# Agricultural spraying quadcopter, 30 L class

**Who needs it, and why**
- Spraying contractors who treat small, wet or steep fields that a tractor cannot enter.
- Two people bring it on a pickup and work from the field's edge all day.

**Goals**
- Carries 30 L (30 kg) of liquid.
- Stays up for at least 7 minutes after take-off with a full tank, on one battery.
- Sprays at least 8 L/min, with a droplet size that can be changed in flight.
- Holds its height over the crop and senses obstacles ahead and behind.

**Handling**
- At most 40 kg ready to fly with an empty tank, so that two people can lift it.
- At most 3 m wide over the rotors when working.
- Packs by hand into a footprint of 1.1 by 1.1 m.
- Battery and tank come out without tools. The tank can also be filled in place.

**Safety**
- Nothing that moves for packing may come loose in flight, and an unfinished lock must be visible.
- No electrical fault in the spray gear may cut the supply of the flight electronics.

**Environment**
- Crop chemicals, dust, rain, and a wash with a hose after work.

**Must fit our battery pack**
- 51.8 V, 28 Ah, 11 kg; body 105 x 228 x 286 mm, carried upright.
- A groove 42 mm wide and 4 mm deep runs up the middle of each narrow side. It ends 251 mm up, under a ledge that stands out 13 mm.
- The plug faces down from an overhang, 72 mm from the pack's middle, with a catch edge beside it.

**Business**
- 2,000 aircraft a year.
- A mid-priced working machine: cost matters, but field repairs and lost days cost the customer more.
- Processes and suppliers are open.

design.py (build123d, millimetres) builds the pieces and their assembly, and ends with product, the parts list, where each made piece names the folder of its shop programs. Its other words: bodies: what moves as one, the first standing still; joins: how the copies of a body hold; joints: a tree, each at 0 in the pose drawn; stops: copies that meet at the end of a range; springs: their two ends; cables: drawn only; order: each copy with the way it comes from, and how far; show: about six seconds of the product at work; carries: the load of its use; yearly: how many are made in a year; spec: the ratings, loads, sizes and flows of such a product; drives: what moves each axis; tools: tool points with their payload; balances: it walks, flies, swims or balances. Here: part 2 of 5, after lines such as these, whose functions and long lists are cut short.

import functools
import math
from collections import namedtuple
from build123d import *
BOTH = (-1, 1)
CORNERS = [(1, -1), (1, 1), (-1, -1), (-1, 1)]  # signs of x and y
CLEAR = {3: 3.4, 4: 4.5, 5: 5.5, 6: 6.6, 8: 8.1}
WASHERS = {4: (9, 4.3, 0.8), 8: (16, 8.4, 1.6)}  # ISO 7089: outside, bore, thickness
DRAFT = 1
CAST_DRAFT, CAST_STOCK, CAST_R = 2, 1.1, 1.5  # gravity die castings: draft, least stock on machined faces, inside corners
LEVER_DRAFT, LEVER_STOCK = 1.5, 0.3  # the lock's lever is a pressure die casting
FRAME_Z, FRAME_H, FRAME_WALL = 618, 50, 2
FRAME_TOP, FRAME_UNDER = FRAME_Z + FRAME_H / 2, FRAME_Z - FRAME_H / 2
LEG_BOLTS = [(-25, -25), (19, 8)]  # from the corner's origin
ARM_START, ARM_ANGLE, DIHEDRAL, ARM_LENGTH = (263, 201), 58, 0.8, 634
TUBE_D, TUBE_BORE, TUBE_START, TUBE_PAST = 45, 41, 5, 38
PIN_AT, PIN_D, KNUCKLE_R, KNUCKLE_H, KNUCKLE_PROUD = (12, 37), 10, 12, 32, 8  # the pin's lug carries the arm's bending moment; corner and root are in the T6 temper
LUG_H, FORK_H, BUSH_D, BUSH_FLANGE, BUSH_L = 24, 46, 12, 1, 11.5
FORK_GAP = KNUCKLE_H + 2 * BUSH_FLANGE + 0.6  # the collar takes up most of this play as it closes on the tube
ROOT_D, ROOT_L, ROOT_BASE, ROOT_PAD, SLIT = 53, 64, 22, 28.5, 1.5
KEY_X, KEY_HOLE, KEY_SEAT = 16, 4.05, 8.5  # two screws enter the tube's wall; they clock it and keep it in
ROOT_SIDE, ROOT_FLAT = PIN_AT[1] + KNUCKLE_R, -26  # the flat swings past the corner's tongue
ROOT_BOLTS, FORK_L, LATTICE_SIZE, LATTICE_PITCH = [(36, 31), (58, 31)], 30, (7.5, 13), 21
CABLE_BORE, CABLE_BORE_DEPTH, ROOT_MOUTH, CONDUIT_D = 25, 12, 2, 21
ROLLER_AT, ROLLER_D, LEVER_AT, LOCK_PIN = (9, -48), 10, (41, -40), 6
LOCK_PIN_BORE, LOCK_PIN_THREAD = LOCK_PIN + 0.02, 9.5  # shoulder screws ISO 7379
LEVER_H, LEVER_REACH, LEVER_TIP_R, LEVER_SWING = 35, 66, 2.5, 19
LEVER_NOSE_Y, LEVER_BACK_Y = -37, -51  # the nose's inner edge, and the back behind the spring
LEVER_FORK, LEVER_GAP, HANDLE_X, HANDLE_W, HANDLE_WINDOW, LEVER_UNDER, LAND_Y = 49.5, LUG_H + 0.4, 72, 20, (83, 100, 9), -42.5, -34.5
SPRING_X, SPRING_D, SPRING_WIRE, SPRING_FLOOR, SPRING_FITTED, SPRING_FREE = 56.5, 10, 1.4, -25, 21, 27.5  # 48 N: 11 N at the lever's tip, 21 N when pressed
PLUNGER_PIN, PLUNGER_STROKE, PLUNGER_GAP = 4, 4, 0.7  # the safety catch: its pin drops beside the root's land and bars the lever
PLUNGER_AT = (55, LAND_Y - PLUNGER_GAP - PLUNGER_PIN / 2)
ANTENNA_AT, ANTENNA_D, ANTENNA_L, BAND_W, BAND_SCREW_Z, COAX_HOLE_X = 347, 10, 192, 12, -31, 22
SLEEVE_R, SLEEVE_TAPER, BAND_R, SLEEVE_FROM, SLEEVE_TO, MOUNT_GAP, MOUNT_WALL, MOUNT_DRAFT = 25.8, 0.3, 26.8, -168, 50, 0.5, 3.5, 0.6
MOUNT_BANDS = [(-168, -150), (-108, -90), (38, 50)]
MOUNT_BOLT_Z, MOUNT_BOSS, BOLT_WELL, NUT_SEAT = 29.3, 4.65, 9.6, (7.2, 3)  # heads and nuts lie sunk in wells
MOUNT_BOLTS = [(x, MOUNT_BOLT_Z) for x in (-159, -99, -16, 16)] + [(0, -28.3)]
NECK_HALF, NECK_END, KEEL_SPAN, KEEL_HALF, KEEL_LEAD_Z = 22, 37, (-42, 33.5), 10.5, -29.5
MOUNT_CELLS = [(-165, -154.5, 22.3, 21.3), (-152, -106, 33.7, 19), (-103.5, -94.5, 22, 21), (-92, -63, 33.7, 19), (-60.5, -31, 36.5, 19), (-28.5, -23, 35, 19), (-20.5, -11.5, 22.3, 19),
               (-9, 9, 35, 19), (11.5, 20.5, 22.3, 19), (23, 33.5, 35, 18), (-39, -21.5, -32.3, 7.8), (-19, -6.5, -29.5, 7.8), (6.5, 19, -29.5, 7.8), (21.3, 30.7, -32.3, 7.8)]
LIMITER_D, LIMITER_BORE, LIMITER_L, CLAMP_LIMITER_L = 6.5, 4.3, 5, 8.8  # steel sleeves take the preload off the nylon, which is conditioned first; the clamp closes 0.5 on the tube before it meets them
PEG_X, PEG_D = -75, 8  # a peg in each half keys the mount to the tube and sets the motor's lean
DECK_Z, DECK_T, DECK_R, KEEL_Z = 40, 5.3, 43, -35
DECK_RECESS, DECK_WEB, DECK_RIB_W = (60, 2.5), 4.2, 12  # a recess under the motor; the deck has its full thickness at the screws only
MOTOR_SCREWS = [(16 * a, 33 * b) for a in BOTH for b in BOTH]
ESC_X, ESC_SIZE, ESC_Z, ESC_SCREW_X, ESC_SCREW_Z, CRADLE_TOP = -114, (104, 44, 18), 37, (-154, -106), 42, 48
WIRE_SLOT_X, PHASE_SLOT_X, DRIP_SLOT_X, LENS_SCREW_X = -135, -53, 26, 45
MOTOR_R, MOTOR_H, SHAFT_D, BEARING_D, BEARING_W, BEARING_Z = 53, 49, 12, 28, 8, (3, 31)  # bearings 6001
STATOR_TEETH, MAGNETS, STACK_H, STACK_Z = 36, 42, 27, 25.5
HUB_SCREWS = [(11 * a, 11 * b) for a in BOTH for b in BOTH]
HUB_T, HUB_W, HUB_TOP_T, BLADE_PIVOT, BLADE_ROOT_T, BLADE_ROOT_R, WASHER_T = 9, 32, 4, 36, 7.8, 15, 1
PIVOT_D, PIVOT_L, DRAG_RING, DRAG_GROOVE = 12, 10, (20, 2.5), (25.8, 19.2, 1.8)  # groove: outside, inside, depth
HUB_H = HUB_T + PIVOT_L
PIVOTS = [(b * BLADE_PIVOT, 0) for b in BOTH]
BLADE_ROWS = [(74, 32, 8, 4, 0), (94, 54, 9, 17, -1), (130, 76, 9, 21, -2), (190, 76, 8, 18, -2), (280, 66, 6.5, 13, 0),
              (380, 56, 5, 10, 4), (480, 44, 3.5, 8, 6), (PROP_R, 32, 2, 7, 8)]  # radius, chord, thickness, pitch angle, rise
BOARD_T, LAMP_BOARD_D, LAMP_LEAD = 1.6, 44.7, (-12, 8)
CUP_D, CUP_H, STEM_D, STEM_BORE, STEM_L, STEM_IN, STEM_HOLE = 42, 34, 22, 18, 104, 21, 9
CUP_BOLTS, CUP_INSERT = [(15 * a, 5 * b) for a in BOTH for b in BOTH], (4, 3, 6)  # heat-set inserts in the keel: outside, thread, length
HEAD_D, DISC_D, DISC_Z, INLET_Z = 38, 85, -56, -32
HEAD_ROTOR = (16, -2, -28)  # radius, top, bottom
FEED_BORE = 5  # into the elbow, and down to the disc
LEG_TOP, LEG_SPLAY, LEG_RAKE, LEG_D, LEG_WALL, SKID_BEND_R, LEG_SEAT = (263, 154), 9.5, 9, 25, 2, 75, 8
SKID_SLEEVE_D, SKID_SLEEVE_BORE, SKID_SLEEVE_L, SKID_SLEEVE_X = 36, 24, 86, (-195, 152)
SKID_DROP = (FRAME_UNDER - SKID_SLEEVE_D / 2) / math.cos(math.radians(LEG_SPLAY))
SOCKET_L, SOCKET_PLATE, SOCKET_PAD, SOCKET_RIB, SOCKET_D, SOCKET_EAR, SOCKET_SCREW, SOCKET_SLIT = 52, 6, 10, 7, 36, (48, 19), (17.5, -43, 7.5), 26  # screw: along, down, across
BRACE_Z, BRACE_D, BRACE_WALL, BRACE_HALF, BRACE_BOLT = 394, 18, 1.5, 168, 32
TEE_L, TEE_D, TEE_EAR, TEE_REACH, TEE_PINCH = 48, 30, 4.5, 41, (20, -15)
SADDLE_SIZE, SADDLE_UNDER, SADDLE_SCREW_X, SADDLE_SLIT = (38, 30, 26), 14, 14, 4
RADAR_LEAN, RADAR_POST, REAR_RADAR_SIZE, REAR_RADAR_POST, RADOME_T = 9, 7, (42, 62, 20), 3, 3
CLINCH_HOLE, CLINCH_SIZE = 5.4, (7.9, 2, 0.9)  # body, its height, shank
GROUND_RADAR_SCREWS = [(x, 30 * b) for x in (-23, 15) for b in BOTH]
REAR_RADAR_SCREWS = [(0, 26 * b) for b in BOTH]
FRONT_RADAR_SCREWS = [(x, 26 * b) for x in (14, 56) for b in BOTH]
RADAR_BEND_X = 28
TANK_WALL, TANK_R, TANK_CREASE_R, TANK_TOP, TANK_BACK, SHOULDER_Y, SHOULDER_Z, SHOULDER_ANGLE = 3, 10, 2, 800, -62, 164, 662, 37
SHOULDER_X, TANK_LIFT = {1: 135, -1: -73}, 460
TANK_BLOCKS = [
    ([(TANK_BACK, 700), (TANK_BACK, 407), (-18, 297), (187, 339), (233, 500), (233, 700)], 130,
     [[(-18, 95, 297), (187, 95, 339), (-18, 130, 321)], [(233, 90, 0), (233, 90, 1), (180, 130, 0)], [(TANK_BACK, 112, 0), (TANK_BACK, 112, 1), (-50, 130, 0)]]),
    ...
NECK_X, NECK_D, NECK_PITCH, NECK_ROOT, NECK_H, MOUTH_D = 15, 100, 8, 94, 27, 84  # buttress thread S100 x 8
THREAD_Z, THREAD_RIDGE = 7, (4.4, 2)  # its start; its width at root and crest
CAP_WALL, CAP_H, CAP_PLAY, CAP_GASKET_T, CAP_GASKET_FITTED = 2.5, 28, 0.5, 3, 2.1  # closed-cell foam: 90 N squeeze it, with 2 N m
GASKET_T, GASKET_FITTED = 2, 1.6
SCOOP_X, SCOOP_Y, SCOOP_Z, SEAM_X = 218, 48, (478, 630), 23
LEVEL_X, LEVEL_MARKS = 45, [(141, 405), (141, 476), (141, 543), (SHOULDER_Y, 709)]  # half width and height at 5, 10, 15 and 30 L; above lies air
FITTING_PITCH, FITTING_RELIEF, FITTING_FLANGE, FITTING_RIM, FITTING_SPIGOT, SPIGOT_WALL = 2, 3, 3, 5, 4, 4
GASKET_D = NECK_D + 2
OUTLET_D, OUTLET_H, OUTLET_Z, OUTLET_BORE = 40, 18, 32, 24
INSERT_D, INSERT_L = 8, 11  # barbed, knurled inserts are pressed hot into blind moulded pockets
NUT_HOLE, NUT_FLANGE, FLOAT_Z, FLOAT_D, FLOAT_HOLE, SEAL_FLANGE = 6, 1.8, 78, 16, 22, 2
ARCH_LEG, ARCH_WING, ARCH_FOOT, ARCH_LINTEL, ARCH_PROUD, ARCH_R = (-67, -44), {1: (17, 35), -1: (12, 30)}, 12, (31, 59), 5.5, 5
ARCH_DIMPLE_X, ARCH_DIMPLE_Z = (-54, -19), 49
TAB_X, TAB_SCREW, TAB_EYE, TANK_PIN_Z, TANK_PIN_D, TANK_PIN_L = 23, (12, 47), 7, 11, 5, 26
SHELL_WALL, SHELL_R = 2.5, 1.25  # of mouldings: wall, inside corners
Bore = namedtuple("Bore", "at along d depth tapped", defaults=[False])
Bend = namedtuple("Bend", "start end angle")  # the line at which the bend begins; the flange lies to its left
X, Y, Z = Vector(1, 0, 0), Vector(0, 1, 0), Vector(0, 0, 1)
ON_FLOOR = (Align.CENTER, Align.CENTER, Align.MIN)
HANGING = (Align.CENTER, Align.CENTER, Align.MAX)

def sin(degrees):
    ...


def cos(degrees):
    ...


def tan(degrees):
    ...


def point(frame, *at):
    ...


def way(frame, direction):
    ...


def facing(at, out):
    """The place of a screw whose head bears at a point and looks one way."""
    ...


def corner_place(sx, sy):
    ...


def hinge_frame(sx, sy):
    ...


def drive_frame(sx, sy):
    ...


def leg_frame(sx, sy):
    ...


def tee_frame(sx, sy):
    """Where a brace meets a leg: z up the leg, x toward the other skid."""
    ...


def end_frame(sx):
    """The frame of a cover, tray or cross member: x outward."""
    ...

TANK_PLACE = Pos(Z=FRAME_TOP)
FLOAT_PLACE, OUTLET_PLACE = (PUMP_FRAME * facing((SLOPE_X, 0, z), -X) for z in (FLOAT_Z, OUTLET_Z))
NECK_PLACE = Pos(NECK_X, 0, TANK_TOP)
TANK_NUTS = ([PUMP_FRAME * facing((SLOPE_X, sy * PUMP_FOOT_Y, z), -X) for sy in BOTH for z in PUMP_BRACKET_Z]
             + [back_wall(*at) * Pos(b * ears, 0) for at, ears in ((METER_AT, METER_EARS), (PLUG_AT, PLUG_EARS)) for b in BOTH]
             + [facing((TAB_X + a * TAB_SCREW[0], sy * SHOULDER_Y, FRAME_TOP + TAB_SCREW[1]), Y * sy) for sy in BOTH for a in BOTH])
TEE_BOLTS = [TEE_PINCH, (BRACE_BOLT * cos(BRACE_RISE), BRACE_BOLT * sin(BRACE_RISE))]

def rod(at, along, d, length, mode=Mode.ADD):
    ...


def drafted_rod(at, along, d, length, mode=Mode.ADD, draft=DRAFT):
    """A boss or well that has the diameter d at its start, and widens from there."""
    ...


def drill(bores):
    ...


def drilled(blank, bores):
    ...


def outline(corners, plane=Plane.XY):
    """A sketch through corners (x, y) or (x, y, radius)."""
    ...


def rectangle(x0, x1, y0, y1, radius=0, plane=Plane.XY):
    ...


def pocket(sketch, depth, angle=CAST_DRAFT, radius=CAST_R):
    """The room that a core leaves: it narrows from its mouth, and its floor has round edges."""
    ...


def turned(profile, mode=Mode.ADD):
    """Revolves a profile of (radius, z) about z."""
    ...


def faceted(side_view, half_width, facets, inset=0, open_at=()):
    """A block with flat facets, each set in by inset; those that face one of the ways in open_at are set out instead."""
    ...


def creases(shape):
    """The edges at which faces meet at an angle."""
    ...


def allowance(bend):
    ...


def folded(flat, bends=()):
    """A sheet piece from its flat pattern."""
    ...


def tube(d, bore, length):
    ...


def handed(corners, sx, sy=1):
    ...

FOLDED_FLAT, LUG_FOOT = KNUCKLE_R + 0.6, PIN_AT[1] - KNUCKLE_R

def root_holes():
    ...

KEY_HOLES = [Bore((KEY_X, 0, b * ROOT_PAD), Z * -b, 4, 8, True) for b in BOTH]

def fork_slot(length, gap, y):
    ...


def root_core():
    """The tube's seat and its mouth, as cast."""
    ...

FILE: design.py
def root_casting():
    """Parted through the tube's axis, square to the lattice pockets."""
    radius, lean, lug_r = ROOT_D / 2, tan(CAST_DRAFT), 6.5
    ear, lug_tip, lug_from, lug_to = FORK_H / 2 + CAST_STOCK, LEVER_AT[1] - lug_r, LEVER_AT[0] - lug_r - 3, LEVER_AT[0] + lug_r
    block = [(0, ear + ROOT_SIDE * lean), (ROOT_SIDE, ear, CAST_R)]
    lug = [(0, LUG_H / 2 + radius * lean), (lug_tip, LUG_H / 2 + (radius + lug_tip) * lean, CAST_R)]
    base = [(-19, 16), (-7, ROOT_PAD + 0.5, 6), (0, ROOT_PAD + 1), (9, ROOT_PAD + 0.5, 6), (22, FORK_H / 2 - 1)]
    side_view = [(-CAST_STOCK, ROOT_FLAT), (-CAST_STOCK - radius * lean, 0), (-CAST_STOCK, LUG_FOOT), (0, PIN_AT[1]), (KNUCKLE_R * lean, ROOT_SIDE, KNUCKLE_R),
                 (ROOT_L, ROOT_SIDE), (ROOT_L, LAND_Y), (lug_to, LAND_Y, CAST_R), (lug_to - 0.3, lug_tip, 3), (lug_from + 0.5, lug_tip, 3), (lug_from, ROOT_FLAT, CAST_R)]
    with BuildPart() as root:
        with BuildSketch(Plane.YZ.offset(-4)) as section:
            Circle(radius)
            for half in (block, lug):
                add(outline(half + handed(half, 1, -1)[::-1]))
            fillet(section.vertices().filter_by(lambda v: abs(math.hypot(v.X, v.Y) - radius) < 0.01 and abs(v.Y) > 1), 4)
        extrude(amount=ROOT_L + 4)
        with BuildPart():
            extrude(outline(base + handed(base, 1, -1)[::-1], Plane.YZ.offset(-4)), ROOT_BASE + 4)
            extrude(outline([(-4, -radius), (ROOT_BASE - 1.5, -radius), (ROOT_BASE - 0.5, 0), (ROOT_BASE - 1.5, radius), (-4, radius)]), ROOT_D, both=True, mode=Mode.INTERSECT)
        extrude(outline(side_view), ROOT_D, both=True, mode=Mode.INTERSECT)
        outside = Plane((0, ROOT_SIDE, 0), x_dir=X, z_dir=-Y)
        gap = FORK_GAP / 2 - CAST_STOCK
        add(pocket(rectangle(-10, FORK_L - CAST_STOCK, -gap, gap, 3.5, outside), ROOT_SIDE - LUG_FOOT + 0.5 - CAST_STOCK), mode=Mode.SUBTRACT)
        with BuildPart(mode=Mode.SUBTRACT):
            (first, _), (last, _) = ROOT_BOLTS
            with BuildSketch(outside), Locations(((first + last) / 2, 0)), GridLocations((last - first) / 2, LATTICE_PITCH, 3, 2):
                RectangleRounded(*LATTICE_SIZE, 2.5)
            extrude(amount=ROOT_SIDE - 15, taper=CAST_DRAFT)
            rod((0, 0, 0), X, ROOT_D, ROOT_L, Mode.SUBTRACT)
        add(pocket(rectangle(lug_from + 4, lug_to - 3.5, -5.5, 5.5, 3, Plane((0, lug_tip - 1, 0), x_dir=X, z_dir=Y)), 1 - lug_tip - radius), mode=Mode.SUBTRACT)
        drafted_rod((SPRING_X, SPRING_FLOOR, 0), -Y, SPRING_D + 0.4, 12, Mode.SUBTRACT, 2 * CAST_DRAFT)
        add(root_core(), mode=Mode.SUBTRACT)
    return root.part


def make_arm_root():
    """The moving half of a hinge: a slit collar for the tube, a fork for the pin and a lug for the lock's lever."""
    with BuildPart() as root:
        add(root_casting())
        split(bisect_by=Plane.YZ)
        extrude(fork_slot(FORK_L, FORK_GAP, ROOT_SIDE), ROOT_SIDE - LUG_FOOT + 0.5, mode=Mode.SUBTRACT)
        for b in BOTH:
            extrude(rectangle(LUG_FOOT, ROOT_SIDE, b * FORK_H / 2, b * ROOT_PAD, plane=Plane.YZ), ROOT_L, mode=Mode.SUBTRACT)
            rod((KEY_X, 0, b * ROOT_PAD), Z * b, KEY_SEAT, 2, Mode.SUBTRACT)
        seat = [(0, 0), (0, TUBE_BORE / 2 + ROOT_MOUTH), (ROOT_MOUTH, TUBE_BORE / 2), (TUBE_START, TUBE_BORE / 2), (TUBE_START, TUBE_D / 2), (ROOT_L - 0.6, TUBE_D / 2),
                (ROOT_L, TUBE_D / 2 + 0.6), (ROOT_L, 0)]
        revolve(outline(seat), Axis.X, mode=Mode.SUBTRACT)
        extrude(rectangle(0, ROOT_L, 0, ROOT_SIDE), SLIT / 2, both=True, mode=Mode.SUBTRACT)
        drill(root_holes() + KEY_HOLES)
    return root.part


PIN_HEAD, PIN_FLATS, PIN_NUT, PIN_THREAD, PIN_RELIEF = (16, 3), 13, 8, 13, (6.2, 2)
PIN_SHANK = FORK_H + 0.1


def make_hinge_pin():
    radius, (head_d, head_h), end = PIN_D / 2 - 0.015, PIN_HEAD, PIN_SHANK + PIN_THREAD
    with BuildPart() as pin:
        turned([(0, head_h), (head_d / 2, head_h), (head_d / 2, 0), (radius, 0), (radius, 0.3 - PIN_SHANK), (radius - 0.3, -PIN_SHANK), (PIN_RELIEF[0] / 2, -PIN_SHANK),
                (PIN_RELIEF[0] / 2, -PIN_SHANK - PIN_RELIEF[1]), (PIN_NUT / 2, -PIN_SHANK - PIN_RELIEF[1]), (PIN_NUT / 2, 0.8 - end), (PIN_NUT / 2 - 0.8, -end), (0, -end)])
        for b in BOTH:
            extrude(rectangle(b * PIN_FLATS / 2, b * head_d, -head_d, head_d), head_h, mode=Mode.SUBTRACT)
    return pin.part


BUSH_PROFILE = [(PIN_D / 2 + 0.01, BUSH_FLANGE), (8, BUSH_FLANGE), (8, 0), (BUSH_D / 2 + 0.015, 0), (BUSH_D / 2 + 0.015, 0.8 - BUSH_L), (BUSH_D / 2 - 0.3, -BUSH_L), (PIN_D / 2 + 0.01, -BUSH_L)]


def make_hinge_bush():
    with BuildPart() as bush:
        turned(BUSH_PROFILE)
    return bush.part


LEVER_REST = math.degrees(math.asin((-TUBE_D / 2 - LEVER_TIP_R - LEVER_AT[1]) / LEVER_REACH)) - LEVER_SWING
LEVER_TIP = (LEVER_AT[0] + LEVER_REACH * cos(LEVER_REST), LEVER_AT[1] + LEVER_REACH * sin(LEVER_REST))
LEVER_PARTING = Plane((0, LEVER_TIP[1], 0), x_dir=X, z_dir=Y)


def lever_casting():
    (tip_x, tip_y), eye, r, (window_from, window_to, window_w) = LEVER_TIP, 7, LEVER_TIP_R, HANDLE_WINDOW
    nose, cheek = ROLLER_AT[0] - eye, PLUNGER_AT[1] + 5
    wide, gap = LEVER_H / 2 + LEVER_STOCK + (cheek - tip_y) * tan(LEVER_DRAFT), LEVER_GAP / 2
    half = [(LEVER_FORK, gap, 2.5), (nose, gap), (nose, wide), (HANDLE_X - 2, wide, 4), (HANDLE_X + 2, HANDLE_W / 2, 3), (tip_x + 2 * r, HANDLE_W / 2)]
    channel = [(LEVER_UNDER, gap + 0.2, 1), (cheek + 1, gap + 0.5)]
    with BuildPart() as lever:
        with BuildSketch():
            add(outline([(nose - 1, LEVER_NOSE_Y, 6), (nose - 1, ROLLER_AT[1] - eye - 0.5, 5), (70, LEVER_BACK_Y, 30), (tip_x - 12, tip_y - r, 20), (tip_x, tip_y - r), (tip_x, tip_y + r),
                         (tip_x - 12, tip_y + r), (HANDLE_X, LEVER_UNDER - 1), (63, LEVER_UNDER - 1, 4.5), (60, cheek, 4), (36, cheek, 10)]))
            with Locations(LEVER_TIP):
                Circle(r)
        extrude(amount=LEVER_H, both=True)
        extrude(outline(half + handed(half, 1, -1)[::-1], LEVER_PARTING), 20, both=True, taper=LEVER_DRAFT, mode=Mode.INTERSECT)
        extrude(outline(channel + handed(channel, 1, -1)[::-1], Plane.YZ), HANDLE_X, mode=Mode.SUBTRACT)
        for b in BOTH:
            mouth = Plane(LEVER_PARTING.origin + Y * (b * eye), x_dir=X, z_dir=Y * -b)
            extrude(rectangle(window_from, window_to, -window_w / 2, window_w / 2, 3, mouth), eye, taper=2 * LEVER_DRAFT, mode=Mode.SUBTRACT)
        drafted_rod((SPRING_X, SPRING_FLOOR - SPRING_FITTED, 0), Y, SPRING_D + 1, 5, Mode.SUBTRACT, 2 * LEVER_DRAFT)
    return lever.part


def make_lock_lever():
    """Its spring drives the roller up the corner's wedge. With the safety catch pulled, and pressed until its tip meets the tube, it frees the arm.
    Both cheeks are faced, and tapped for the catch, which goes into the upper one."""
    with BuildPart() as lever:
        add(lever_casting())
        for b in BOTH:
            split(bisect_by=Plane((0, 0, b * LEVER_H / 2), z_dir=Z * -b))
        drill([Bore((*at, LEVER_H / 2), -Z, d, LEVER_H) for at, d in ((ROLLER_AT, LOCK_PIN_BORE), (LEVER_AT, LOCK_PIN_BORE), (PLUNGER_AT, 6))])
    return lever.part


PLUNGER_THREAD = (LEVER_H - LEVER_GAP) / 2 - 0.3


def make_plunger_body():
    with BuildPart() as body:
        add(make_hexagon(PLUNGER_PIN + 0.05, 8, 4))
        turned([(PLUNGER_PIN / 2 + 0.025, 0), (3, 0), (3, -PLUNGER_THREAD), (PLUNGER_PIN / 2 + 0.025, -PLUNGER_THREAD)])
    return body.part


def make_plunger_knob():
    """It stands proud until the lever is home."""
    r, tip = PLUNGER_PIN / 2, -PLUNGER_THREAD - PLUNGER_STROKE
    with BuildPart() as knob:
        turned([(0, 16), (6.5, 16, 1.5), (6.5, 12), (4.5, 10), (4.5, 4), (r, 4), (r, tip + 0.4), (r - 0.4, tip), (0, tip)])
    return knob.part


def make_lock_roller():
    return tube(ROLLER_D, LOCK_PIN_BORE, LUG_H)


def make_lock_spring():
    return tube(SPRING_D, SPRING_D - 2 * SPRING_WIRE, SPRING_FITTED)


def make_arm_tube(sx, sy):
    """Key holes at the root and peg holes at the motor are drilled in one jig; the angle between them gives each arm its motor's lean."""
    hinge = drive_frame(sx, sy).inverse() * hinge_frame(sx, sy)
    with BuildPart() as arm:
        with BuildSketch(Plane.YZ.offset(TUBE_START - ARM_LENGTH)):
            Circle(TUBE_D / 2)
            Circle(TUBE_BORE / 2, mode=Mode.SUBTRACT)
        extrude(amount=ARM_LENGTH - TUBE_START + TUBE_PAST)
        add(cable_slots(), mode=Mode.SUBTRACT)
        drill([Bore(point(hinge, KEY_X, 0, -TUBE_D), way(hinge, Z), KEY_HOLE, 2 * TUBE_D), Bore((PEG_X, -TUBE_D, 0), Y, PEG_D, 2 * TUBE_D)])
        if sx > 0:
            drill([Bore((ANTENNA_AT + COAX_HOLE_X - ARM_LENGTH, 0, 0), -Z, 4, TUBE_D)])
    return arm.part


def make_hinge_grommet():
    """Grips the harness's conduit in the corner, and rounds the edge over which it bends."""
    r, bore = CABLE_BORE / 2 + 0.2, CONDUIT_D / 2
    with BuildPart() as grommet:
        turned([(bore, 3, 2.9), (r + 1.8, 3), (r + 1.8, 0), (r, 0), (r, -9), (r - 1, -10), (bore, -10)])
    return grommet.part


def cable_slots():
    """The ways out of an arm: up to the speed controller, up to the motor, and down to the atomizer."""
    with BuildPart() as slots:
        extrude(rectangle(WIRE_SLOT_X - 16, WIRE_SLOT_X + 16, -9, 9, 8), ESC_Z + 1)
        extrude(rectangle(PHASE_SLOT_X - 7, PHASE_SLOT_X + 7, -8, 8, 6), DECK_Z)  # filled with silicone round the phases
        extrude(rectangle(DRIP_SLOT_X - 6, DRIP_SLOT_X + 6, -10, 10, 5.5), KEEL_Z)
    return slots.part


BAND_HOLES = [Bore((0, -8, BAND_SCREW_Z), Y, CLEAR[3], 6), Bore((0, 8, BAND_SCREW_Z), -Y, 3, 6, True)]


def make_antenna_band():
    with BuildPart() as band:
        with BuildSketch(Plane.YZ) as section:
            Circle(TUBE_D / 2 + 2)
            add(rectangle(-8, 8, BAND_SCREW_Z - 5, 0, 2))
            fillet(section.vertices().filter_by(lambda v: abs(abs(v.X) - 8) < 0.01 and v.Y > -25), 2.5)
            Circle(TUBE_D / 2, mode=Mode.SUBTRACT)
            add(rectangle(-3, 3, 2 * BAND_SCREW_Z, 0), mode=Mode.SUBTRACT)
        extrude(amount=BAND_W / 2, both=True)
        drill(BAND_HOLES)
    return band.part


def make_antenna():
    radius = ANTENNA_D / 2
    with BuildPart() as antenna:
        turned([(0, -5), (6.5, -5), (6.5, -12), (radius, -18), (radius, -ANTENNA_L, 3), (0, -ANTENNA_L)])
        with Locations((0, GASKET_FITTED / 2)):
            Box(10, 6 - GASKET_FITTED, 10)  # a rubber washer beside the lug lets the band close on the tube
        drill([Bore((0, -3, 0), Y, CLEAR[3], 6)])
    return antenna.part


# ---------------------------------------------------------------- drives

CRADLE_FROM, CRADLE_TO, CRADLE_FLOOR, CRADLE_WALL = ESC_X - ESC_SIZE[0] / 2 - 0.5, ESC_X + ESC_SIZE[0] / 2 + 0.5, ESC_Z - 0.5, 3
MOUNT_FACE = ESC_SIZE[1] / 2 + MOUNT_WALL


def tapered(thickness, y):
    """What the draft leaves of a mount's deck under a washer that lies y away from the joint."""
    return thickness - (abs(y) - WASHERS[4][0] / 2) * sin(MOUNT_DRAFT)


def mount_holes(side):
    """For the motor, and for the atomizer's inserts."""
    return ([Bore((x, y, DECK_Z), -Z, LIMITER_D, DECK_T) for x, y in MOTOR_SCREWS if y * side > 0],
            [Bore((x, y, KEEL_Z), Z, CUP_INSERT[0], CUP_INSERT[2] + 1) for x, y in CUP_BOLTS if y * side > 0])


def cradle_room():
    half = ESC_SIZE[1] / 2 + 0.25
    return pocket(rectangle(CRADLE_FROM, CRADLE_TO, -half, half, 2, Plane((0, 0, CRADLE_TOP), x_dir=X, z_dir=-Z)), CRADLE_TOP - CRADLE_FLOOR, DRAFT, SHELL_R)


def deck_recess():
    return Solid.make_cone(DECK_RECESS[0] / 2, DECK_RECESS[0] / 2 - DECK_RECESS[1], DECK_RECESS[1], Plane((0, 0, DECK_Z), x_dir=Y, z_dir=-Z))


def mount_rooms():
    """The cells of the right half, and the slots in its joint: for the controller's leads, for the phases, and for the atomizer's hose and lead."""
    cells = [pocket(rectangle(start, end, 0, height, 2, Plane.XZ), depth, DRAFT, SHELL_R) for start, end, height, depth in MOUNT_CELLS]
    with BuildPart() as slots:
        for x, length, width, z in ((WIRE_SLOT_X, 28, 16, CRADLE_FLOOR), (PHASE_SLOT_X + 3, 15, 14, DECK_Z), (DRIP_SLOT_X, 9, 8.6, KEEL_Z)):
            with BuildSketch(Plane((x, 0, z))):
                SlotOverall(length, width)
            extrude(amount=-z / 5)
        rod((DRIP_SLOT_X, 0, KEEL_LEAD_Z), X, 5, KEEL_SPAN[1] - DRIP_SLOT_X)
    return cells + slots.solids()


def mount_outside():
    """The right half: a banded sleeve, the closed neck that carries cradle and deck, and a low keel."""
    joint, (keel_from, keel_to) = Plane.XZ, KEEL_SPAN
    with BuildPart() as outside:
        for x, width, thickness in [(0, 3 * DECK_R, DECK_WEB), *((x, DECK_RIB_W, DECK_T) for x, y in MOTOR_SCREWS if y < 0)]:
            with BuildPart():
                extrude(rectangle(x - width / 2, x + width / 2, DECK_Z - thickness, CRADLE_TOP, plane=joint), DECK_R + 1, taper=MOUNT_DRAFT)
                rod((0, 0, 0), Z, 2 * DECK_R, DECK_Z, Mode.INTERSECT)
        extrude(outline([(SLEEVE_FROM + 2, 0), (SLEEVE_FROM + 2.5, -NECK_HALF, 2), (NECK_END - 1, -NECK_HALF, 8), (NECK_END, 0)]), DECK_Z)
        add(pocket(rectangle(CRADLE_FROM - CRADLE_WALL, CRADLE_TO + CRADLE_WALL, CRADLE_FLOOR - CRADLE_WALL, 2 * CRADLE_TOP, 1.5, joint), MOUNT_FACE, MOUNT_DRAFT, 1))
        split(bisect_by=Plane.XY.offset(CRADLE_TOP), keep=Keep.BOTTOM)
        coves = outside.edges().filter_by(Axis.X).filter_by(lambda edge: abs(edge.center().Y + NECK_HALF) < 0.01)
        fillet(coves.filter_by_position(Axis.Z, MOUNT_BOLT_Z, CRADLE_FLOOR), MOUNT_WALL / 2)
        add(Solid.make_cone(SLEEVE_R - SLEEVE_TAPER, SLEEVE_R, SLEEVE_TO - SLEEVE_FROM - 2, Plane.YZ.offset(SLEEVE_FROM + 1)))
        for start, end in MOUNT_BANDS:
            with BuildPart():
                rod((start, 0, 0), X, 2 * BAND_R, end - start)
                if end < CRADLE_TO:
                    extrude(rectangle(start, end, 0, -NECK_HALF - 2), CRADLE_FLOOR)
                extrude(rectangle(start, end, -DECK_Z, DECK_Z, plane=joint), DECK_R, taper=MOUNT_DRAFT, mode=Mode.INTERSECT)
        with BuildPart() as keel:
            half = [(keel_from, 0), (keel_from + 0.5, -KEEL_HALF, 4), (keel_to - 0.5, -KEEL_HALF, 4), (keel_to, 0)]
            extrude(outline(half), KEEL_Z)
            fillet(keel.edges().group_by(Axis.Z)[0].filter_by(lambda edge: edge.center().Y < -1), 2)
    return outside.part


def make_motor_mount(side):
    """Half of the shell that clamps the tube's end. The bolts go in from the left; the right half keeps their nuts from turning."""
    with BuildPart() as mount:
        add(mount_outside())
        add([cradle_room(), deck_recess(), *mount_rooms()], mode=Mode.SUBTRACT)
        rod((CRADLE_FROM - 10, 0, 0), X, TUBE_D, 300, Mode.SUBTRACT)
        drafted_rod((PEG_X, -TUBE_BORE / 2, 0), -Y, PEG_D - 0.25, 3)
        split(bisect_by=Plane.XZ.offset(MOUNT_GAP))
        for x, z in MOUNT_BOLTS:
            drafted_rod((x, -MOUNT_BOSS - NUT_SEAT[1] * (side < 0), z), -Y, BOLT_WELL, NECK_HALF, Mode.SUBTRACT, MOUNT_DRAFT)
        with BuildSketch(Plane.XZ.offset(MOUNT_BOSS)), Locations(*MOUNT_BOLTS):
            RegularPolygon(NUT_SEAT[0] / 2, 6, major_radius=False)
        extrude(amount=NUT_SEAT[1], taper=-MOUNT_DRAFT, mode=Mode.SUBTRACT)
        drill([Bore((x, 0, z), -Y, LIMITER_D, MOUNT_BOSS) for x, z in MOUNT_BOLTS] + sum(mount_holes(-1), [])
              + [Bore((x, 0, z), -Y, CLEAR[3], 30) for x, z in [(LENS_SCREW_X, 0), *((x, ESC_SCREW_Z) for x in ESC_SCREW_X)]])
        if side > 0:
            mirror(about=Plane.XZ, mode=Mode.REPLACE)
    return mount.part


def make_speed_controller():
    length, width, height = ESC_SIZE
    with BuildPart() as esc:
        Box(length, width, height, align=ON_FLOOR)
        fillet(esc.edges().filter_by(Axis.Z), 2)
        chamfer(esc.edges().group_by(Axis.Z)[0], 1)
        with Locations((0, 0, height)), GridLocations(6.5, 0, 15, 1):
            Box(2.5, width, 7, align=ON_FLOOR)
        drill(ESC_THREADS)
    return esc.part


ESC_THREADS = [Bore((x - ESC_X, b * ESC_SIZE[1] / 2, ESC_SCREW_Z - ESC_Z), Y * -b, 3, 8) for x in ESC_SCREW_X for b in BOTH]
MOTOR_THREADS = [Bore((x, y, 0), Z, 4, 9) for x, y in MOTOR_SCREWS]
BELL_THREADS = [Bore((x, y, MOTOR_H), -Z, 4, 9.5) for x, y in HUB_SCREWS]
BEARING_TOP = BEARING_Z[1] + BEARING_W


def make_motor_base():
    seat, low, high = BEARING_D / 2, BEARING_Z[0] + BEARING_W, BEARING_Z[1]
    with BuildPart() as base:
        turned([(seat, 0), (DECK_R - 1, 0), (MOTOR_R, 6), (MOTOR_R, 9), (18, 9), (18, BEARING_TOP), (seat, BEARING_TOP),
                (seat, high), (seat - 1.5, high), (seat - 1.5, low), (seat, low)])
        with PolarLocations(MOTOR_R - 6, 10, 18):
            Box(4, 12, 9, align=ON_FLOOR, mode=Mode.SUBTRACT)  # air inlets
        drill(MOTOR_THREADS)
    return base.part


def make_motor_stator():
    with BuildPart() as stator:
        low, high = STACK_Z - STACK_H / 2, STACK_Z + STACK_H / 2
        turned([(18, low), (33, low), (33, high), (29, high), (29, low + 6), (21, low + 6), (21, high), (18, high)])
        with Locations((0, 0, STACK_Z)):
            with PolarLocations(38.5, STATOR_TEETH):
                Box(12, 4.6, STACK_H + 4)
            with PolarLocations(45.9, STATOR_TEETH):
                Box(2.8, 6.4, STACK_H)
    return stator.part


def make_motor_bell():
    with BuildPart() as bell:
        turned([(SHAFT_D / 2, BEARING_TOP), (8.5, BEARING_TOP), (8.5, BEARING_TOP + 0.5), (20, BEARING_TOP + 0.5), (22, 45), (MOTOR_R - 2.5, 42), (MOTOR_R - 2.5, 10), (MOTOR_R, 10),
                (MOTOR_R, 40), (MOTOR_R - 0.8, 40.5), (MOTOR_R, 41), (MOTOR_R, 44), (MOTOR_R - 3, 46), (22, MOTOR_H), (SHAFT_D / 2, MOTOR_H)])
        with Locations((0, 0, STACK_Z)), PolarLocations(MOTOR_R - 3.5, MAGNETS):
            Box(3, 5.6, STACK_H)
        with Locations((0, 0, 42.5)), PolarLocations(MOTOR_R - 3, 18):
            Box(10, 12, 2, mode=Mode.SUBTRACT)
        with Locations((0, 0, 46)), PolarLocations(36, 8, 22.5):
            Cylinder(7, 10, mode=Mode.SUBTRACT)  # cooling holes
        drill(BELL_THREADS)
    return bell.part


def make_motor_shaft():
    with BuildPart() as shaft:
        turned([(0, 1), (8, 1), (8, BEARING_Z[0]), (SHAFT_D / 2, BEARING_Z[0]), (SHAFT_D / 2, MOTOR_H + 3.5), (SHAFT_D / 2 - 0.5, MOTOR_H + 4), (0, MOTOR_H + 4)])
    return shaft.part


def make_motor_bearing():
    with BuildPart() as bearing:
        add(tube(BEARING_D, SHAFT_D + 0.04, BEARING_W))
        with Locations((0, 0, 0), (0, 0, BEARING_W - 0.4)):
            add(tube(24, 17, 0.4), mode=Mode.SUBTRACT)
    return bearing.part


def hub_outline():
    with BuildSketch() as plate:
        SlotCenterToCenter(2 * BLADE_PIVOT, HUB_W)
    return plate.sketch


def make_prop_hub():
    """Centred by the motor's shaft; the block between the blades stops them when they are folded."""
    stop = BLADE_PIVOT - BLADE_ROOT_R - 0.1
    with BuildPart() as hub:
        extrude(hub_outline(), HUB_T)
        Box(2 * stop, HUB_W, HUB_H, align=ON_FLOOR)
        with Locations(*((x, y, HUB_T - DRAG_GROOVE[2]) for x, y in PIVOTS)):
            add(tube(*DRAG_GROOVE), mode=Mode.SUBTRACT)
        drill([Bore((x, y, 0), Z, CLEAR[4], HUB_H) for x, y in HUB_SCREWS] + [Bore((x, y, 0), Z, 8, HUB_T) for x, y in PIVOTS] + [Bore((0, 0, 0), Z, SHAFT_D + 0.05, HUB_H)])
    return hub.part


def hub_plate_flat():
    with BuildSketch() as plate:
        add(hub_outline())
        Circle(SHAFT_D / 2, mode=Mode.SUBTRACT)
        with Locations(*HUB_SCREWS):
            Circle(CLEAR[4] / 2, mode=Mode.SUBTRACT)
    return plate.sketch


PLATE_HOLES = [Bore((x, y, HUB_TOP_T), -Z, CLEAR[8], HUB_TOP_T + 1) for x, y in PIVOTS]


def make_pivot_sleeve():
    """The blade turns on it, and the bolt is drawn tight through it."""
    return tube(PIVOT_D - 0.1, CLEAR[8], PIVOT_L)


def make_hub_plate():
    with BuildPart() as plate:
        extrude(hub_plate_flat(), HUB_TOP_T)
        drill(PLATE_HOLES)
    return plate.part


def airfoil(radius, chord, thick, pitch, rise, spin):
    """A section of a blade; the leading edge lies toward spin times y."""
    def spot(along, up):
        y, z = (0.38 - along) * chord, up * thick
        return radius - BLADE_PIVOT, spin * (y * cos(pitch) - z * sin(pitch)), rise + y * sin(pitch) + z * cos(pitch)

    edge = 0.35 / thick
    skin = [(1, edge), (0.7, 0.42), (0.35, 0.62), (0.1, 0.42), (0, 0), (0.1, -0.32), (0.35, -0.38), (0.7, -0.24), (1, -edge)]
    return Face(Wire([Edge.make_spline([spot(*p) for p in skin], parameters=[0, 3, 6.5, 9, 10.5, 12, 14.5, 18, 21]), Edge.make_line(spot(*skin[-1]), spot(*skin[0]))]))

def make_blade(spin):
    r, half = BLADE_ROOT_R, BLADE_ROOT_T / 2
    with BuildPart() as blade:
        extrude(outline([(0, -half), (26, -half), (50, -1), (50, 2), (26, half), (0, half)], Plane.XZ), r, both=True)
        Cylinder(r, BLADE_ROOT_T)
        loft([airfoil(*row, spin) for row in BLADE_ROWS])
        Cylinder(PIVOT_D / 2, BLADE_ROOT_T, mode=Mode.SUBTRACT)
    return blade.part


LENS_SPIGOT, LENS_PARTING = SLEEVE_TO - TUBE_PAST - BOARD_T, 0.5
LENS_HOLES = [Bore((0, b * TUBE_D / 2, LENS_SCREW_X - SLEEVE_TO), Y * -b, CLEAR[3], 4) for b in BOTH]
LENS_RING = (39, 30, 7)  # outside, bore, width
LENS_RING_HOLES = [Bore((0, b * LENS_RING[0] / 2, LENS_RING[2] / 2), Y * -b, 3, 6, True) for b in BOTH]


def make_lens_ring():
    """Lies inside the lens and takes the thread of its two screws."""
    return drilled(tube(*LENS_RING), LENS_RING_HOLES)


def lens_room():
    with BuildPart() as room:
        turned([(0, 14.5), (13.6, 14.5, 5.5), (19.55, 4.3, 5.5), (19.7, -LENS_SPIGOT), (0, -LENS_SPIGOT)])
        extrude(rectangle(23, 27.8, -5.6, 5.6, 1, Plane.XY.offset(LENS_PARTING)), 7.5, taper=3)
    return room.part


def lens_blank():
    """A tinted dome, with a light pipe that shows the colour from below; z is along the arm, x points down."""
    r = TUBE_D / 2 - 0.1
    with BuildPart() as lens:
        turned([(0, 17), (15, 17, 8), (r, 5, 8), (r, LENS_PARTING), (r - 0.15, -LENS_SPIGOT), (0, -LENS_SPIGOT)])
        extrude(rectangle(10, 30, -8, 8, 3, Plane.XY.offset(LENS_PARTING)), 10, taper=3)
        add(lens_room(), mode=Mode.SUBTRACT)
    return lens.part


def make_lamp_lens():
    return drilled(lens_blank(), LENS_HOLES)


def make_lamp_board():
    with BuildPart() as board:
        Cylinder(LAMP_BOARD_D / 2, BOARD_T, align=ON_FLOOR)
    return board.part


# ---------------------------------------------------------------- atomizers

STEM_SCREW_WAY = Vector(1, 1).normalized()
CUP_CROSS_Z = STEM_IN - CUP_H - STEM_HOLE
CUP_LEAD_WAY, CUP_LEAD_Z, ATOMIZER_PLUG_L = {b: Vector(cos(60), b * sin(60)) for b in BOTH}, -2.5, 34
CUP_GROOVE = 5  # open to the top face: the lead is laid in with its plug on, which passes stem and cup
CUP_HOLES = [*(Bore((x, y, 0), -Z, CLEAR[3], CUP_H) for x, y in CUP_BOLTS), Bore(STEM_SCREW_WAY * (CUP_D / 2) + Z * CUP_CROSS_Z, -STEM_SCREW_WAY, 4, 12, True)]
STEM_HOLES = [Bore(STEM_SCREW_WAY * (STEM_D / 2) + Z * z, -STEM_SCREW_WAY, 4.1, 4) for z in (STEM_HOLE, STEM_L - STEM_HOLE)]
HEAD_THREADS = [Bore(STEM_SCREW_WAY * (STEM_BORE / 2) + Z * STEM_HOLE, -STEM_SCREW_WAY, 4, 12)]


def make_atomizer_cup():
    with BuildPart() as cup:
        turned([(6, 0), (CUP_D / 2, 0), (CUP_D / 2, 1 - CUP_H), (CUP_D / 2 - 1, -CUP_H), (STEM_D / 2 + 0.55, -CUP_H), (STEM_D / 2 + 0.05, 0.5 - CUP_H),
                (STEM_D / 2 + 0.05, STEM_IN - CUP_H), (6, STEM_IN - CUP_H)])
        for out in CUP_LEAD_WAY.values():
            extrude(rectangle(0, CUP_D, -CUP_GROOVE / 2, CUP_GROOVE / 2, plane=Plane((0, 0, 0), x_dir=out, z_dir=Z)), -CUP_GROOVE, mode=Mode.SUBTRACT)
        drill(CUP_HOLES)
    return cup.part


def make_atomizer_stem():
    with BuildPart() as stem:
        add(tube(STEM_D, STEM_BORE, STEM_L))
        drill(STEM_HOLES)
    return stem.part


def make_atomizer_motor():
    """Motor housing with its spigot, hood and inlet elbow; the liquid drops onto the disc beside the shaft."""
    r, (bell, high, low) = HEAD_D / 2, HEAD_ROTOR
    with BuildPart() as elbow:  # its anti-drip diaphragm opens at 0.15 bar, five times the head of a full tank
        rod((r - 2, 0, INLET_Z), X, 12, 16.5)
        fillet(elbow.edges().sort_by(Axis.X)[-1], 3)
        rod((DRIP_SLOT_X, 0, INLET_Z), Z, 11, 12)
    with BuildPart() as head:
        turned([(0, 18), (STEM_BORE / 2 - 0.6, 18), (STEM_BORE / 2 - 0.05, 17), (STEM_BORE / 2 - 0.05, 0), (r - 1, 0), (r - 1, -3), (r, -3.5), (r, -36.5), (r + 3, -37), (r + 3, -41),
                (34, -45), (DISC_D / 2 - 2, DISC_Z + 3), (DISC_D / 2 - 4, DISC_Z + 3), (32, -47), (3.05, -47), (3.05, low - 0.1), (bell + 0.3, low - 0.1),
                (bell + 0.3, high + 0.1), (0, high + 0.1)])
        add(elbow.part)
        drill(HEAD_THREADS + [Bore((DRIP_SLOT_X + 3, 0, INLET_Z), -X, 5.5, 16)])
        drill([Bore((15, 0, INLET_Z), -Z, FEED_BORE, 20), Bore((DRIP_SLOT_X, 0, INLET_Z), Z, FEED_BORE, 12)])
    return head.part


def make_atomizer_plug():
    with BuildPart() as plug:
        turned([(0, 0), (2.5, 0), (4, 8), (4, 13), (5.5, 13), (5.5, 23), (4.5, 23), (4.5, 28), (2.5, ATOMIZER_PLUG_L), (0, ATOMIZER_PLUG_L)])
    return plug.part


def make_atomizer_disc():
    r, (bell, high, low) = DISC_D / 2, HEAD_ROTOR
    with BuildPart() as disc:
        turned([(0, high), (bell, high), (bell, low), (3, low), (3, -50), (8, -50), (10, DISC_Z), (r, DISC_Z), (r, DISC_Z - 2), (r - 8, DISC_Z - 4), (r - 10, DISC_Z - 3), (12, DISC_Z - 3),
                (7, DISC_Z - 8), (0, DISC_Z - 8)])
        with Locations((0, 0, DISC_Z)), PolarLocations(r - 11, 24):
            Box(20, 1.2, 1.5, align=ON_FLOOR)  # vanes
    return disc.part


# ---------------------------------------------------------------- landing gear

def socket_place(sx, sy):
    return corner_place(sx, sy) * Pos(Z=-FRAME_H / 2) * end_frame(sx)


def socket_leg(hand):
    """The leg's frame within a socket."""
    return Plane(socket_place(1, hand).inverse() * leg_frame(1, hand))


def socket_screws(hand):
    return [facing((b * SOCKET_SCREW[0], hand * SOCKET_SCREW[2], SOCKET_SCREW[1]), Y * hand) for b in BOTH]


def socket_threads(hand):
    return [Bore((x, y, 0), -Z, 6, SOCKET_PAD, True) for x, y in handed(LEG_BOLTS, 1, hand)]


def socket_boss():
    with BuildSketch() as boss:
        Circle(SOCKET_D / 2)
        RectangleRounded(*SOCKET_EAR, 2)
        fillet(boss.vertices().filter_by(lambda v: abs(v.X) < SOCKET_D / 2), 4.5)
    return boss.sketch


def socket_casting(hand):
    """Drawn from the die along the leg: a plate, the boss with a gusset toward the middle of the rail, and a pad for each bolt."""
    leg, above = socket_leg(hand), 16
    plan = [(-44.5, 13, 3), (-44.5, -13, 3), (-31, -35, 5), (20.5, -35, 5), (20.5, -5, 8), (30, 3, 5), (27, 13, 5), (-27, 46, 5), (-41, 46, 4), (-41, 17, 3)]
    with BuildPart() as socket:
        seen_along_leg = [(*tuple(leg.to_local_coords(Vector(x, y)))[:2], radius) for x, y, radius in handed(plan, 1, hand)]
        extrude(outline(seen_along_leg, leg.offset(above)), -3 * above, taper=CAST_DRAFT)
        split(bisect_by=Plane.XY.offset(-SOCKET_PLATE))
        with BuildPart():
            for x, y in handed(LEG_BOLTS, 1, hand):
                drafted_rod(Vector(x, y, -SOCKET_PAD) - leg.z_dir * 3, leg.z_dir, 11, 9, draft=2 * CAST_DRAFT)
            split(bisect_by=Plane.XY.offset(-SOCKET_PAD))
        extrude(leg.offset(SOCKET_PLATE) * socket_boss(), -SOCKET_L - SOCKET_PLATE, taper=CAST_DRAFT)
        with BuildPart():
            extrude(rectangle(-34, -LEG_D / 2 - 2, -SOCKET_RIB / 2, SOCKET_RIB / 2, plane=leg.offset(SOCKET_PLATE)), -SOCKET_L, taper=CAST_DRAFT)
            split(bisect_by=Plane(leg.from_local_coords((-33, 0, -1)), z_dir=leg.x_dir * cos(30) + leg.z_dir * sin(30)))
        split(bisect_by=Plane.XY.offset(CAST_STOCK), keep=Keep.BOTTOM)
        depth = SOCKET_L - LEG_SEAT - CAST_STOCK
        drafted_rod(leg.from_local_coords((0, 0, depth - SOCKET_L)), -leg.z_dir, LEG_D - 2 * (CAST_STOCK + depth * sin(CAST_DRAFT)), depth, Mode.SUBTRACT, CAST_DRAFT)
    return socket.part


def make_leg_socket(hand):
    """It closes the corner from below; two screws pinch its slit boss on the leg."""
    leg = socket_leg(hand)
    with BuildPart() as socket:
        add(socket_casting(hand))
        split(bisect_by=Plane.XY, keep=Keep.BOTTOM)
        rod(leg.from_local_coords((0, 0, -LEG_SEAT)), -leg.z_dir, LEG_D, SOCKET_L, Mode.SUBTRACT)
        extrude(rectangle(-40, 40, -SLIT / 2, SLIT / 2, plane=leg.offset(-SOCKET_L)), SOCKET_SLIT, mode=Mode.SUBTRACT)
        for screw in (leg.location * place for place in socket_screws(hand)):
            drill([Bore(screw.position, way(screw, -Z), 4, SOCKET_EAR[1] + 2)])
            drill([Bore(screw.position, way(screw, -Z), CLEAR[4], SOCKET_SCREW[2]), Bore(screw.position, way(screw, Z), 8, 10)])
        drill(socket_threads(hand))
    return socket.part


def skid_corners():
    """Ends and corners of a skid's centre line, in its plane."""
    half = [(LEG_TOP[0] + LEG_SEAT * sin(LEG_RAKE), 0, -LEG_SEAT * cos(LEG_RAKE)), (LEG_TOP[0] + SKID_DROP * sin(LEG_RAKE) / cos(LEG_RAKE), 0, -SKID_DROP)]
    return half + handed(half, -1)[::-1]


def make_skid():
    with BuildPart() as skid:
        with BuildLine() as path:
            FilletPolyline(*skid_corners(), radius=SKID_BEND_R)
        start, corner = map(Vector, skid_corners()[:2])
        with BuildSketch(Plane(start, z_dir=corner - start)):
            Circle(LEG_D / 2)
            Circle(LEG_D / 2 - LEG_WALL, mode=Mode.SUBTRACT)
        sweep(path=path.wire())
    return skid.part


def make_skid_sleeve():
    return tube(SKID_SLEEVE_D, SKID_SLEEVE_BORE, SKID_SLEEVE_L)


def brace_holes():
    return [Bore((BRACE_D / 2, 0, BRACE_HALF + b * (tee_frame(1, 1).position.Y - BRACE_BOLT)), -X, CLEAR[4], BRACE_D) for b in BOTH]


def make_brace():
    with BuildPart() as brace:
        add(tube(BRACE_D, BRACE_D - 2 * BRACE_WALL, 2 * BRACE_HALF))
        drill(brace_holes())
    return brace.part


TEE_SIDE = BRACE_D / 2 + TEE_EAR
TEE_HOLES = [hole for x, z in TEE_BOLTS for hole in (Bore((x, TEE_SIDE, z), -Y, CLEAR[4], TEE_EAR + 1), Bore((x, -TEE_SIDE, z), Y, 4, TEE_EAR + 1, True))]


def tee_section():
    with BuildSketch() as section:
        Circle(TEE_D / 2)
        add(rectangle(0, TEE_REACH, -TEE_SIDE, TEE_SIDE, 2))
        Circle(LEG_D / 2, mode=Mode.SUBTRACT)
        add(rectangle(0, TEE_REACH, -BRACE_D / 2, BRACE_D / 2), mode=Mode.SUBTRACT)
    return section.sketch


def make_brace_clamp():
    with BuildPart() as clamp:
        extrude(tee_section(), TEE_L / 2, both=True)
        drill(TEE_HOLES)
    return clamp.part


SADDLE_TOP = SADDLE_SIZE[2] - SADDLE_UNDER
SADDLE_HOLES = [Bore((b * SADDLE_SCREW_X, SADDLE_TOP, 0), -Y, CLEAR[4], SADDLE_SIZE[2] + 1) for b in BOTH]  # the screws go in from above, where a key reaches them with the radars on


def saddle_section():
    with BuildSketch() as section:
        add(rectangle(-SADDLE_SIZE[0] / 2, SADDLE_SIZE[0] / 2, -SADDLE_UNDER, SADDLE_TOP, 2))
        Circle(BRACE_D / 2, mode=Mode.SUBTRACT)
    return section.sketch


def make_radar_clamp():
    with BuildPart() as clamp:
        extrude(saddle_section(), SADDLE_SIZE[1] / 2, both=True)
        extrude(rectangle(0, SADDLE_SIZE[0], -SADDLE_SLIT / 2, SADDLE_SLIT / 2), SADDLE_SIZE[1], both=True, mode=Mode.SUBTRACT)
        drill(SADDLE_HOLES)
    return clamp.part


def pierced(corners, *groups):
    """A flat pattern: an outline less groups of (diameter, centres)."""
    with BuildSketch() as flat:
        add(outline(corners))
        for d, centres in groups:
            with Locations(*centres):
                Circle(d / 2, mode=Mode.SUBTRACT)
    return flat.sketch


SADDLE_SCREWS = [(b * SADDLE_SCREW_X, 0) for b in BOTH]
RADAR_BEND = Bend((RADAR_BEND_X, 37), (RADAR_BEND_X, -37), 90 + RADAR_LEAN)
RADAR_FLANGE_X = RADAR_BEND_X + allowance(RADAR_BEND)


def radar_bracket_flat():
    end = RADAR_FLANGE_X + 64
    return pierced([(-30, -37, 5), (end, -37, 5), (end, 37, 5), (-30, 37, 5)], (CLINCH_HOLE, SADDLE_SCREWS), (28, [(RADAR_FLANGE_X + 38, 0)]),
                   (CLEAR[3], GROUND_RADAR_SCREWS + [(RADAR_FLANGE_X + x, y) for x, y in FRONT_RADAR_SCREWS]))


def make_radar_bracket():
    return folded(radar_bracket_flat(), [RADAR_BEND])


def radar_plate_flat():
    return pierced([(-21, -33, 5), (21, -33, 5), (21, 33, 5), (-21, 33, 5)], (CLINCH_HOLE, SADDLE_SCREWS), (CLEAR[3], REAR_RADAR_SCREWS))


def make_radar_plate():
    return folded(radar_plate_flat())


def radar_threads(screws):
    return [Bore((x, y, 0), -Z, 3, 8) for x, y in screws]


def make_radar(middle, size, screws, post):
    """A sealed radar that hangs by its posts under z = 0, with cooling ribs on its sides."""
    with BuildPart() as radar:
        with Locations((middle, 0, -post)):
            Box(*size, align=HANGING)
        fillet(radar.edges().filter_by(Axis.Z), 5)
        chamfer(radar.edges().group_by(Axis.Z)[0], 2)
        with BuildSketch(Plane((middle, 0, -post - size[2] / 3))):
            RectangleRounded(size[0] + 2, size[1] + 2, 6)
        extrude(amount=-2)
        with Locations((middle, 0, -post)), GridLocations(8, size[1], int(size[0] / 8) - 1, 2):
            Box(3, 2, size[2] - 3, align=HANGING)
        with Locations(*screws):
            Cylinder(3.5, post, align=HANGING)
        drill(radar_threads(screws))
    return radar.part


def make_rear_radar():
    """A flat case whose antenna stands behind a radome in its rear wall, and looks aft."""
    length, width, height = REAR_RADAR_SIZE
    with BuildPart() as radar:
        add(make_radar(0, REAR_RADAR_SIZE, REAR_RADAR_SCREWS, REAR_RADAR_POST))
        with BuildSketch(Plane((2 - length / 2, 0, -REAR_RADAR_POST - height / 2), x_dir=Y, z_dir=-X)):
            RectangleRounded(width - 6, height - 1, 4)
        extrude(amount=RADOME_T + 2)
        fillet(radar.edges().group_by(Axis.X)[0], 1.5)
    return radar.part


# ---------------------------------------------------------------- tank and pumps

def arched_lug(shoulders, sx, wall):
    """On the left shoulder's front or rear corner; it is drawn from the mould sideways."""
    (inner, near), (far, outer), (under, top) = ARCH_LEG, ARCH_WING[sx], ARCH_LINTEL
    r = ARCH_R + TANK_WALL
    arch = [(inner, ARCH_FOOT, r), (near, ARCH_FOOT, r), (near, under, 8), (far, under, 10), (far, ARCH_FOOT, r), (outer, ARCH_FOOT, r), (outer, top - 8, 8), (6, top, 20), (inner, top, r)]
    with BuildPart() as lug:
        with BuildSketch(Plane((SHOULDER_X[sx], 100, FRAME_TOP), x_dir=X, z_dir=-Y)):
            add(outline(handed(arch, sx)))
            if wall:
                offset(amount=-wall)
        extrude(amount=-100)
        add(Pos(Z=-3 * TANK_R) * shoulders.offset_3d([], TANK_R + ARCH_PROUD - wall, kind=Kind.ARC), mode=Mode.INTERSECT)
        fillet([edge for edge in creases(lug.part) if edge.center().Y > 110], ARCH_R - wall)
    return lug.part


@functools.cache
def tank_body(wall=0):
    """The tank's outside, or with a wall the room inside it, as it leaves the mould."""
    cores = [faceted(*block, inset=TANK_R) for block in TANK_BLOCKS]
    belly, panel, plaque, haunch, shoulders = (core.offset_3d([], TANK_R - wall, kind=Kind.ARC) for core in cores)
    lugs = [arched_lug(cores[-1], sx, wall) for sx in BOTH]
    with BuildPart() as body:
        for blocks in ([belly, panel, plaque], [belly, haunch, shoulders]):
            with BuildPart() as blend:
                add(blocks)
                fillet(creases(blend.part), TANK_CREASE_R + wall)
        with BuildPart(mode=Mode.SUBTRACT) as scoop:
            extrude(rectangle(-SCOOP_Y - wall, SCOOP_Y + wall, SCOOP_Z[0] - wall, SCOOP_Z[1] + wall, plane=Plane.YZ.offset(SCOOP_X - wall)), 60)
            fillet(scoop.edges(), 6 + wall)
        fillet([edge for edge in creases(body.part) if edge.center().X > SCOOP_X and abs(edge.center().Y) < SCOOP_Y + 5], TANK_WALL + 3 - wall)
        add(lugs + [lug.mirror(Plane.XZ) for lug in lugs])
        fillet([edge for edge in creases(body.part) if edge.center().Z > FRAME_TOP], TANK_CREASE_R + wall)
    return TANK_PLACE.inverse() * body.part


def half_turns(section, count):
    """A thread's ridge, from its section (radius, z)."""
    path = Helix(NECK_PITCH, NECK_PITCH / 2, NECK_ROOT / 2, mode=Mode.PRIVATE)
    half = Solid.sweep(Face(Wire.make_polygon([(r, 0, z) for r, z in section])), path, is_frenet=True)
    return [Pos(Z=n * NECK_PITCH / 2) * Rot(Z=180 * n + 90) * half for n in range(count)]


def neck_ridge():
    root, crest = THREAD_RIDGE
    return half_turns([(NECK_ROOT / 2 - 0.5, THREAD_Z), (NECK_D / 2, THREAD_Z), (NECK_D / 2, THREAD_Z + crest), (NECK_ROOT / 2 - 0.5, THREAD_Z + root)], 3)


@functools.cache
def tank_outside():
    """With the filler neck, the level marks on the left side, the seams and the dimples in the lugs."""
    ridge = neck_ridge()
    with BuildPart() as neck:
        r = NECK_ROOT / 2
        turned([(0, NECK_H), (r, NECK_H), (r, 2), (r + 3, -1), (0, -1)])
        add(ridge)
    with BuildPart() as outside:
        add(tank_body())
        add(TANK_PLACE.inverse() * NECK_PLACE * neck.part)
        for y, z in LEVEL_MARKS:
            with BuildSketch(Plane((LEVEL_X, y, z - FRAME_TOP), x_dir=X, z_dir=Y)):
                SlotOverall(36, 3)
            extrude(amount=0.7, taper=30)
        for b in BOTH:
            extrude(rectangle(SEAM_X - 0.6, SEAM_X + 0.6, 30, 124, plane=Plane.XZ.offset(b * SHOULDER_Y)), b * 0.3)
        drill([Bore((SHOULDER_X[sx] + sx * x, sy * (SHOULDER_Y + ARCH_PROUD), ARCH_DIMPLE_Z), Y * -sy, 4, 0.6) for sx, sy in CORNERS for x in ARCH_DIMPLE_X])
    return outside.part


def tank_holes():
    spots = [(FLOAT_PLACE, FLOAT_HOLE), (OUTLET_PLACE, OUTLET_BORE + 2 * SPIGOT_WALL), (NECK_PLACE * Pos(Z=NECK_H), MOUTH_D)]
    return [Bore(place.position - TANK_PLACE.position, way(place, -Z), d, TANK_WALL + 2) for place, d in spots]


def tank_inserts():
    return [TANK_PLACE.inverse() * place * insert_blank() for place in TANK_NUTS]


def make_tank():
    """The wall closes over each insert, so that no screw hole reaches the liquid."""
    with BuildPart() as boss:
        r, end = INSERT_D / 2 + TANK_WALL - 0.1, -INSERT_L - TANK_WALL
        turned([(0, -1), (r + 2.5, -1), (r + 2.5, 0.1 - TANK_WALL), (r, 0.1 - TANK_WALL, 1.8), (r, end, r - 0.1), (0, end)])
    with BuildPart() as throat:
        r, top = NECK_ROOT / 2 - TANK_WALL + 0.3, NECK_H - TANK_WALL
        turned([(0, top), (r, top, 1.5), (r, -TANK_WALL, 5), (r + 6, -TANK_WALL), (r + 6, -TANK_WALL - 1), (0, -TANK_WALL - 1)])
    outside, inserts = tank_outside(), tank_inserts()
    with BuildPart() as tank:
        add(outside)
        add(tank_body(TANK_WALL), mode=Mode.SUBTRACT)
        add(TANK_PLACE.inverse() * NECK_PLACE * throat.part, mode=Mode.SUBTRACT)
        add([TANK_PLACE.inverse() * place * boss.part for place in TANK_NUTS])
        add(inserts, mode=Mode.SUBTRACT)
        drill(tank_holes())
    return tank.part


def make_fitting(d, height, bore):
    """A threaded neck whose flange is spin-welded to the tank's wall on z = 0."""
    r, spigot, relief, thread_end = d / 2, bore / 2 + SPIGOT_WALL - 0.05, d / 2 - 1.5, FITTING_FLANGE + FITTING_RELIEF
    with BuildPart() as fitting:
        turned([(bore / 2, height), (r - 1.3, height), (r, height - 1.3), (r, thread_end), (relief, thread_end), (relief, FITTING_FLANGE), (r + FITTING_RIM, FITTING_FLANGE),
                (r + FITTING_RIM, 0), (spigot, 0), (spigot, -FITTING_SPIGOT), (bore / 2, -FITTING_SPIGOT)])
    return fitting.part


VENT_HOLE = 8


def make_tank_cap():
    inside, rim, (root, crest) = NECK_D / 2 + CAP_PLAY, CAP_WALL - CAP_H, THREAD_RIDGE
    r, tip, flank = inside + CAP_WALL, NECK_ROOT / 2 + CAP_PLAY, THREAD_Z - NECK_H - CAP_GASKET_FITTED - 0.03
    ridge = half_turns([(inside + 0.5, flank), (tip, flank), (tip, flank - crest), (inside + 0.5, flank - root + 1)], 3)
    with BuildPart() as cap:
        turned([(VENT_HOLE / 2, 0.4), (MOUTH_D / 2 - 1, 0.4), (MOUTH_D / 2, 0), (inside, 0), (inside, rim), (r + 0.3, rim), (r, CAP_WALL, 2), (VENT_HOLE / 2, CAP_WALL)])
        with Locations((0, 0, rim)), PolarLocations(r, 24):
            Cone(1.7, 1.2, -rim, align=ON_FLOOR)
        add(ridge)
    return cap.part


def make_cap_gasket():
    return tube(GASKET_D, MOUTH_D, CAP_GASKET_T)


def make_breather():
    with BuildPart() as breather:
        turned([(1.5, 4), (8, 4, 2), (8, 0), (VENT_HOLE / 2 + 0.25, 0), (VENT_HOLE / 2 + 0.25, -2.2), (VENT_HOLE / 2 + 0.7, -2.2), (3, -9), (1.5, -9)])
    return breather.part


@functools.cache
def insert_blank():
    r = INSERT_D / 2
    with BuildPart() as insert:  # the barbs and the knurl that the wall melts round are not drawn
        turned([(0, NUT_FLANGE), (r + 1, NUT_FLANGE), (r + 1, 0), (r, 0), (r, -INSERT_L, r - 0.2), (0, -INSERT_L)])
    return insert.part


INSERT_THREAD = Bore((0, 0, NUT_FLANGE), -Z, 4, 10)


def make_tank_nut():
    return drilled(insert_blank(), [INSERT_THREAD])


def make_tank_tab():
    """Its eye is 2 mm wider than the pin, so that the tank rests on its seats and not on the pins."""
    half = [(20, 56, 4), (20, 40, 4), (7, 28), (7, 4, 3)]
    return folded(pierced(half + handed(half, -1)[::-1], (CLEAR[4], [(b * TAB_SCREW[0], TAB_SCREW[1]) for b in BOTH]), (TAB_EYE, [(0, TANK_PIN_Z)])))
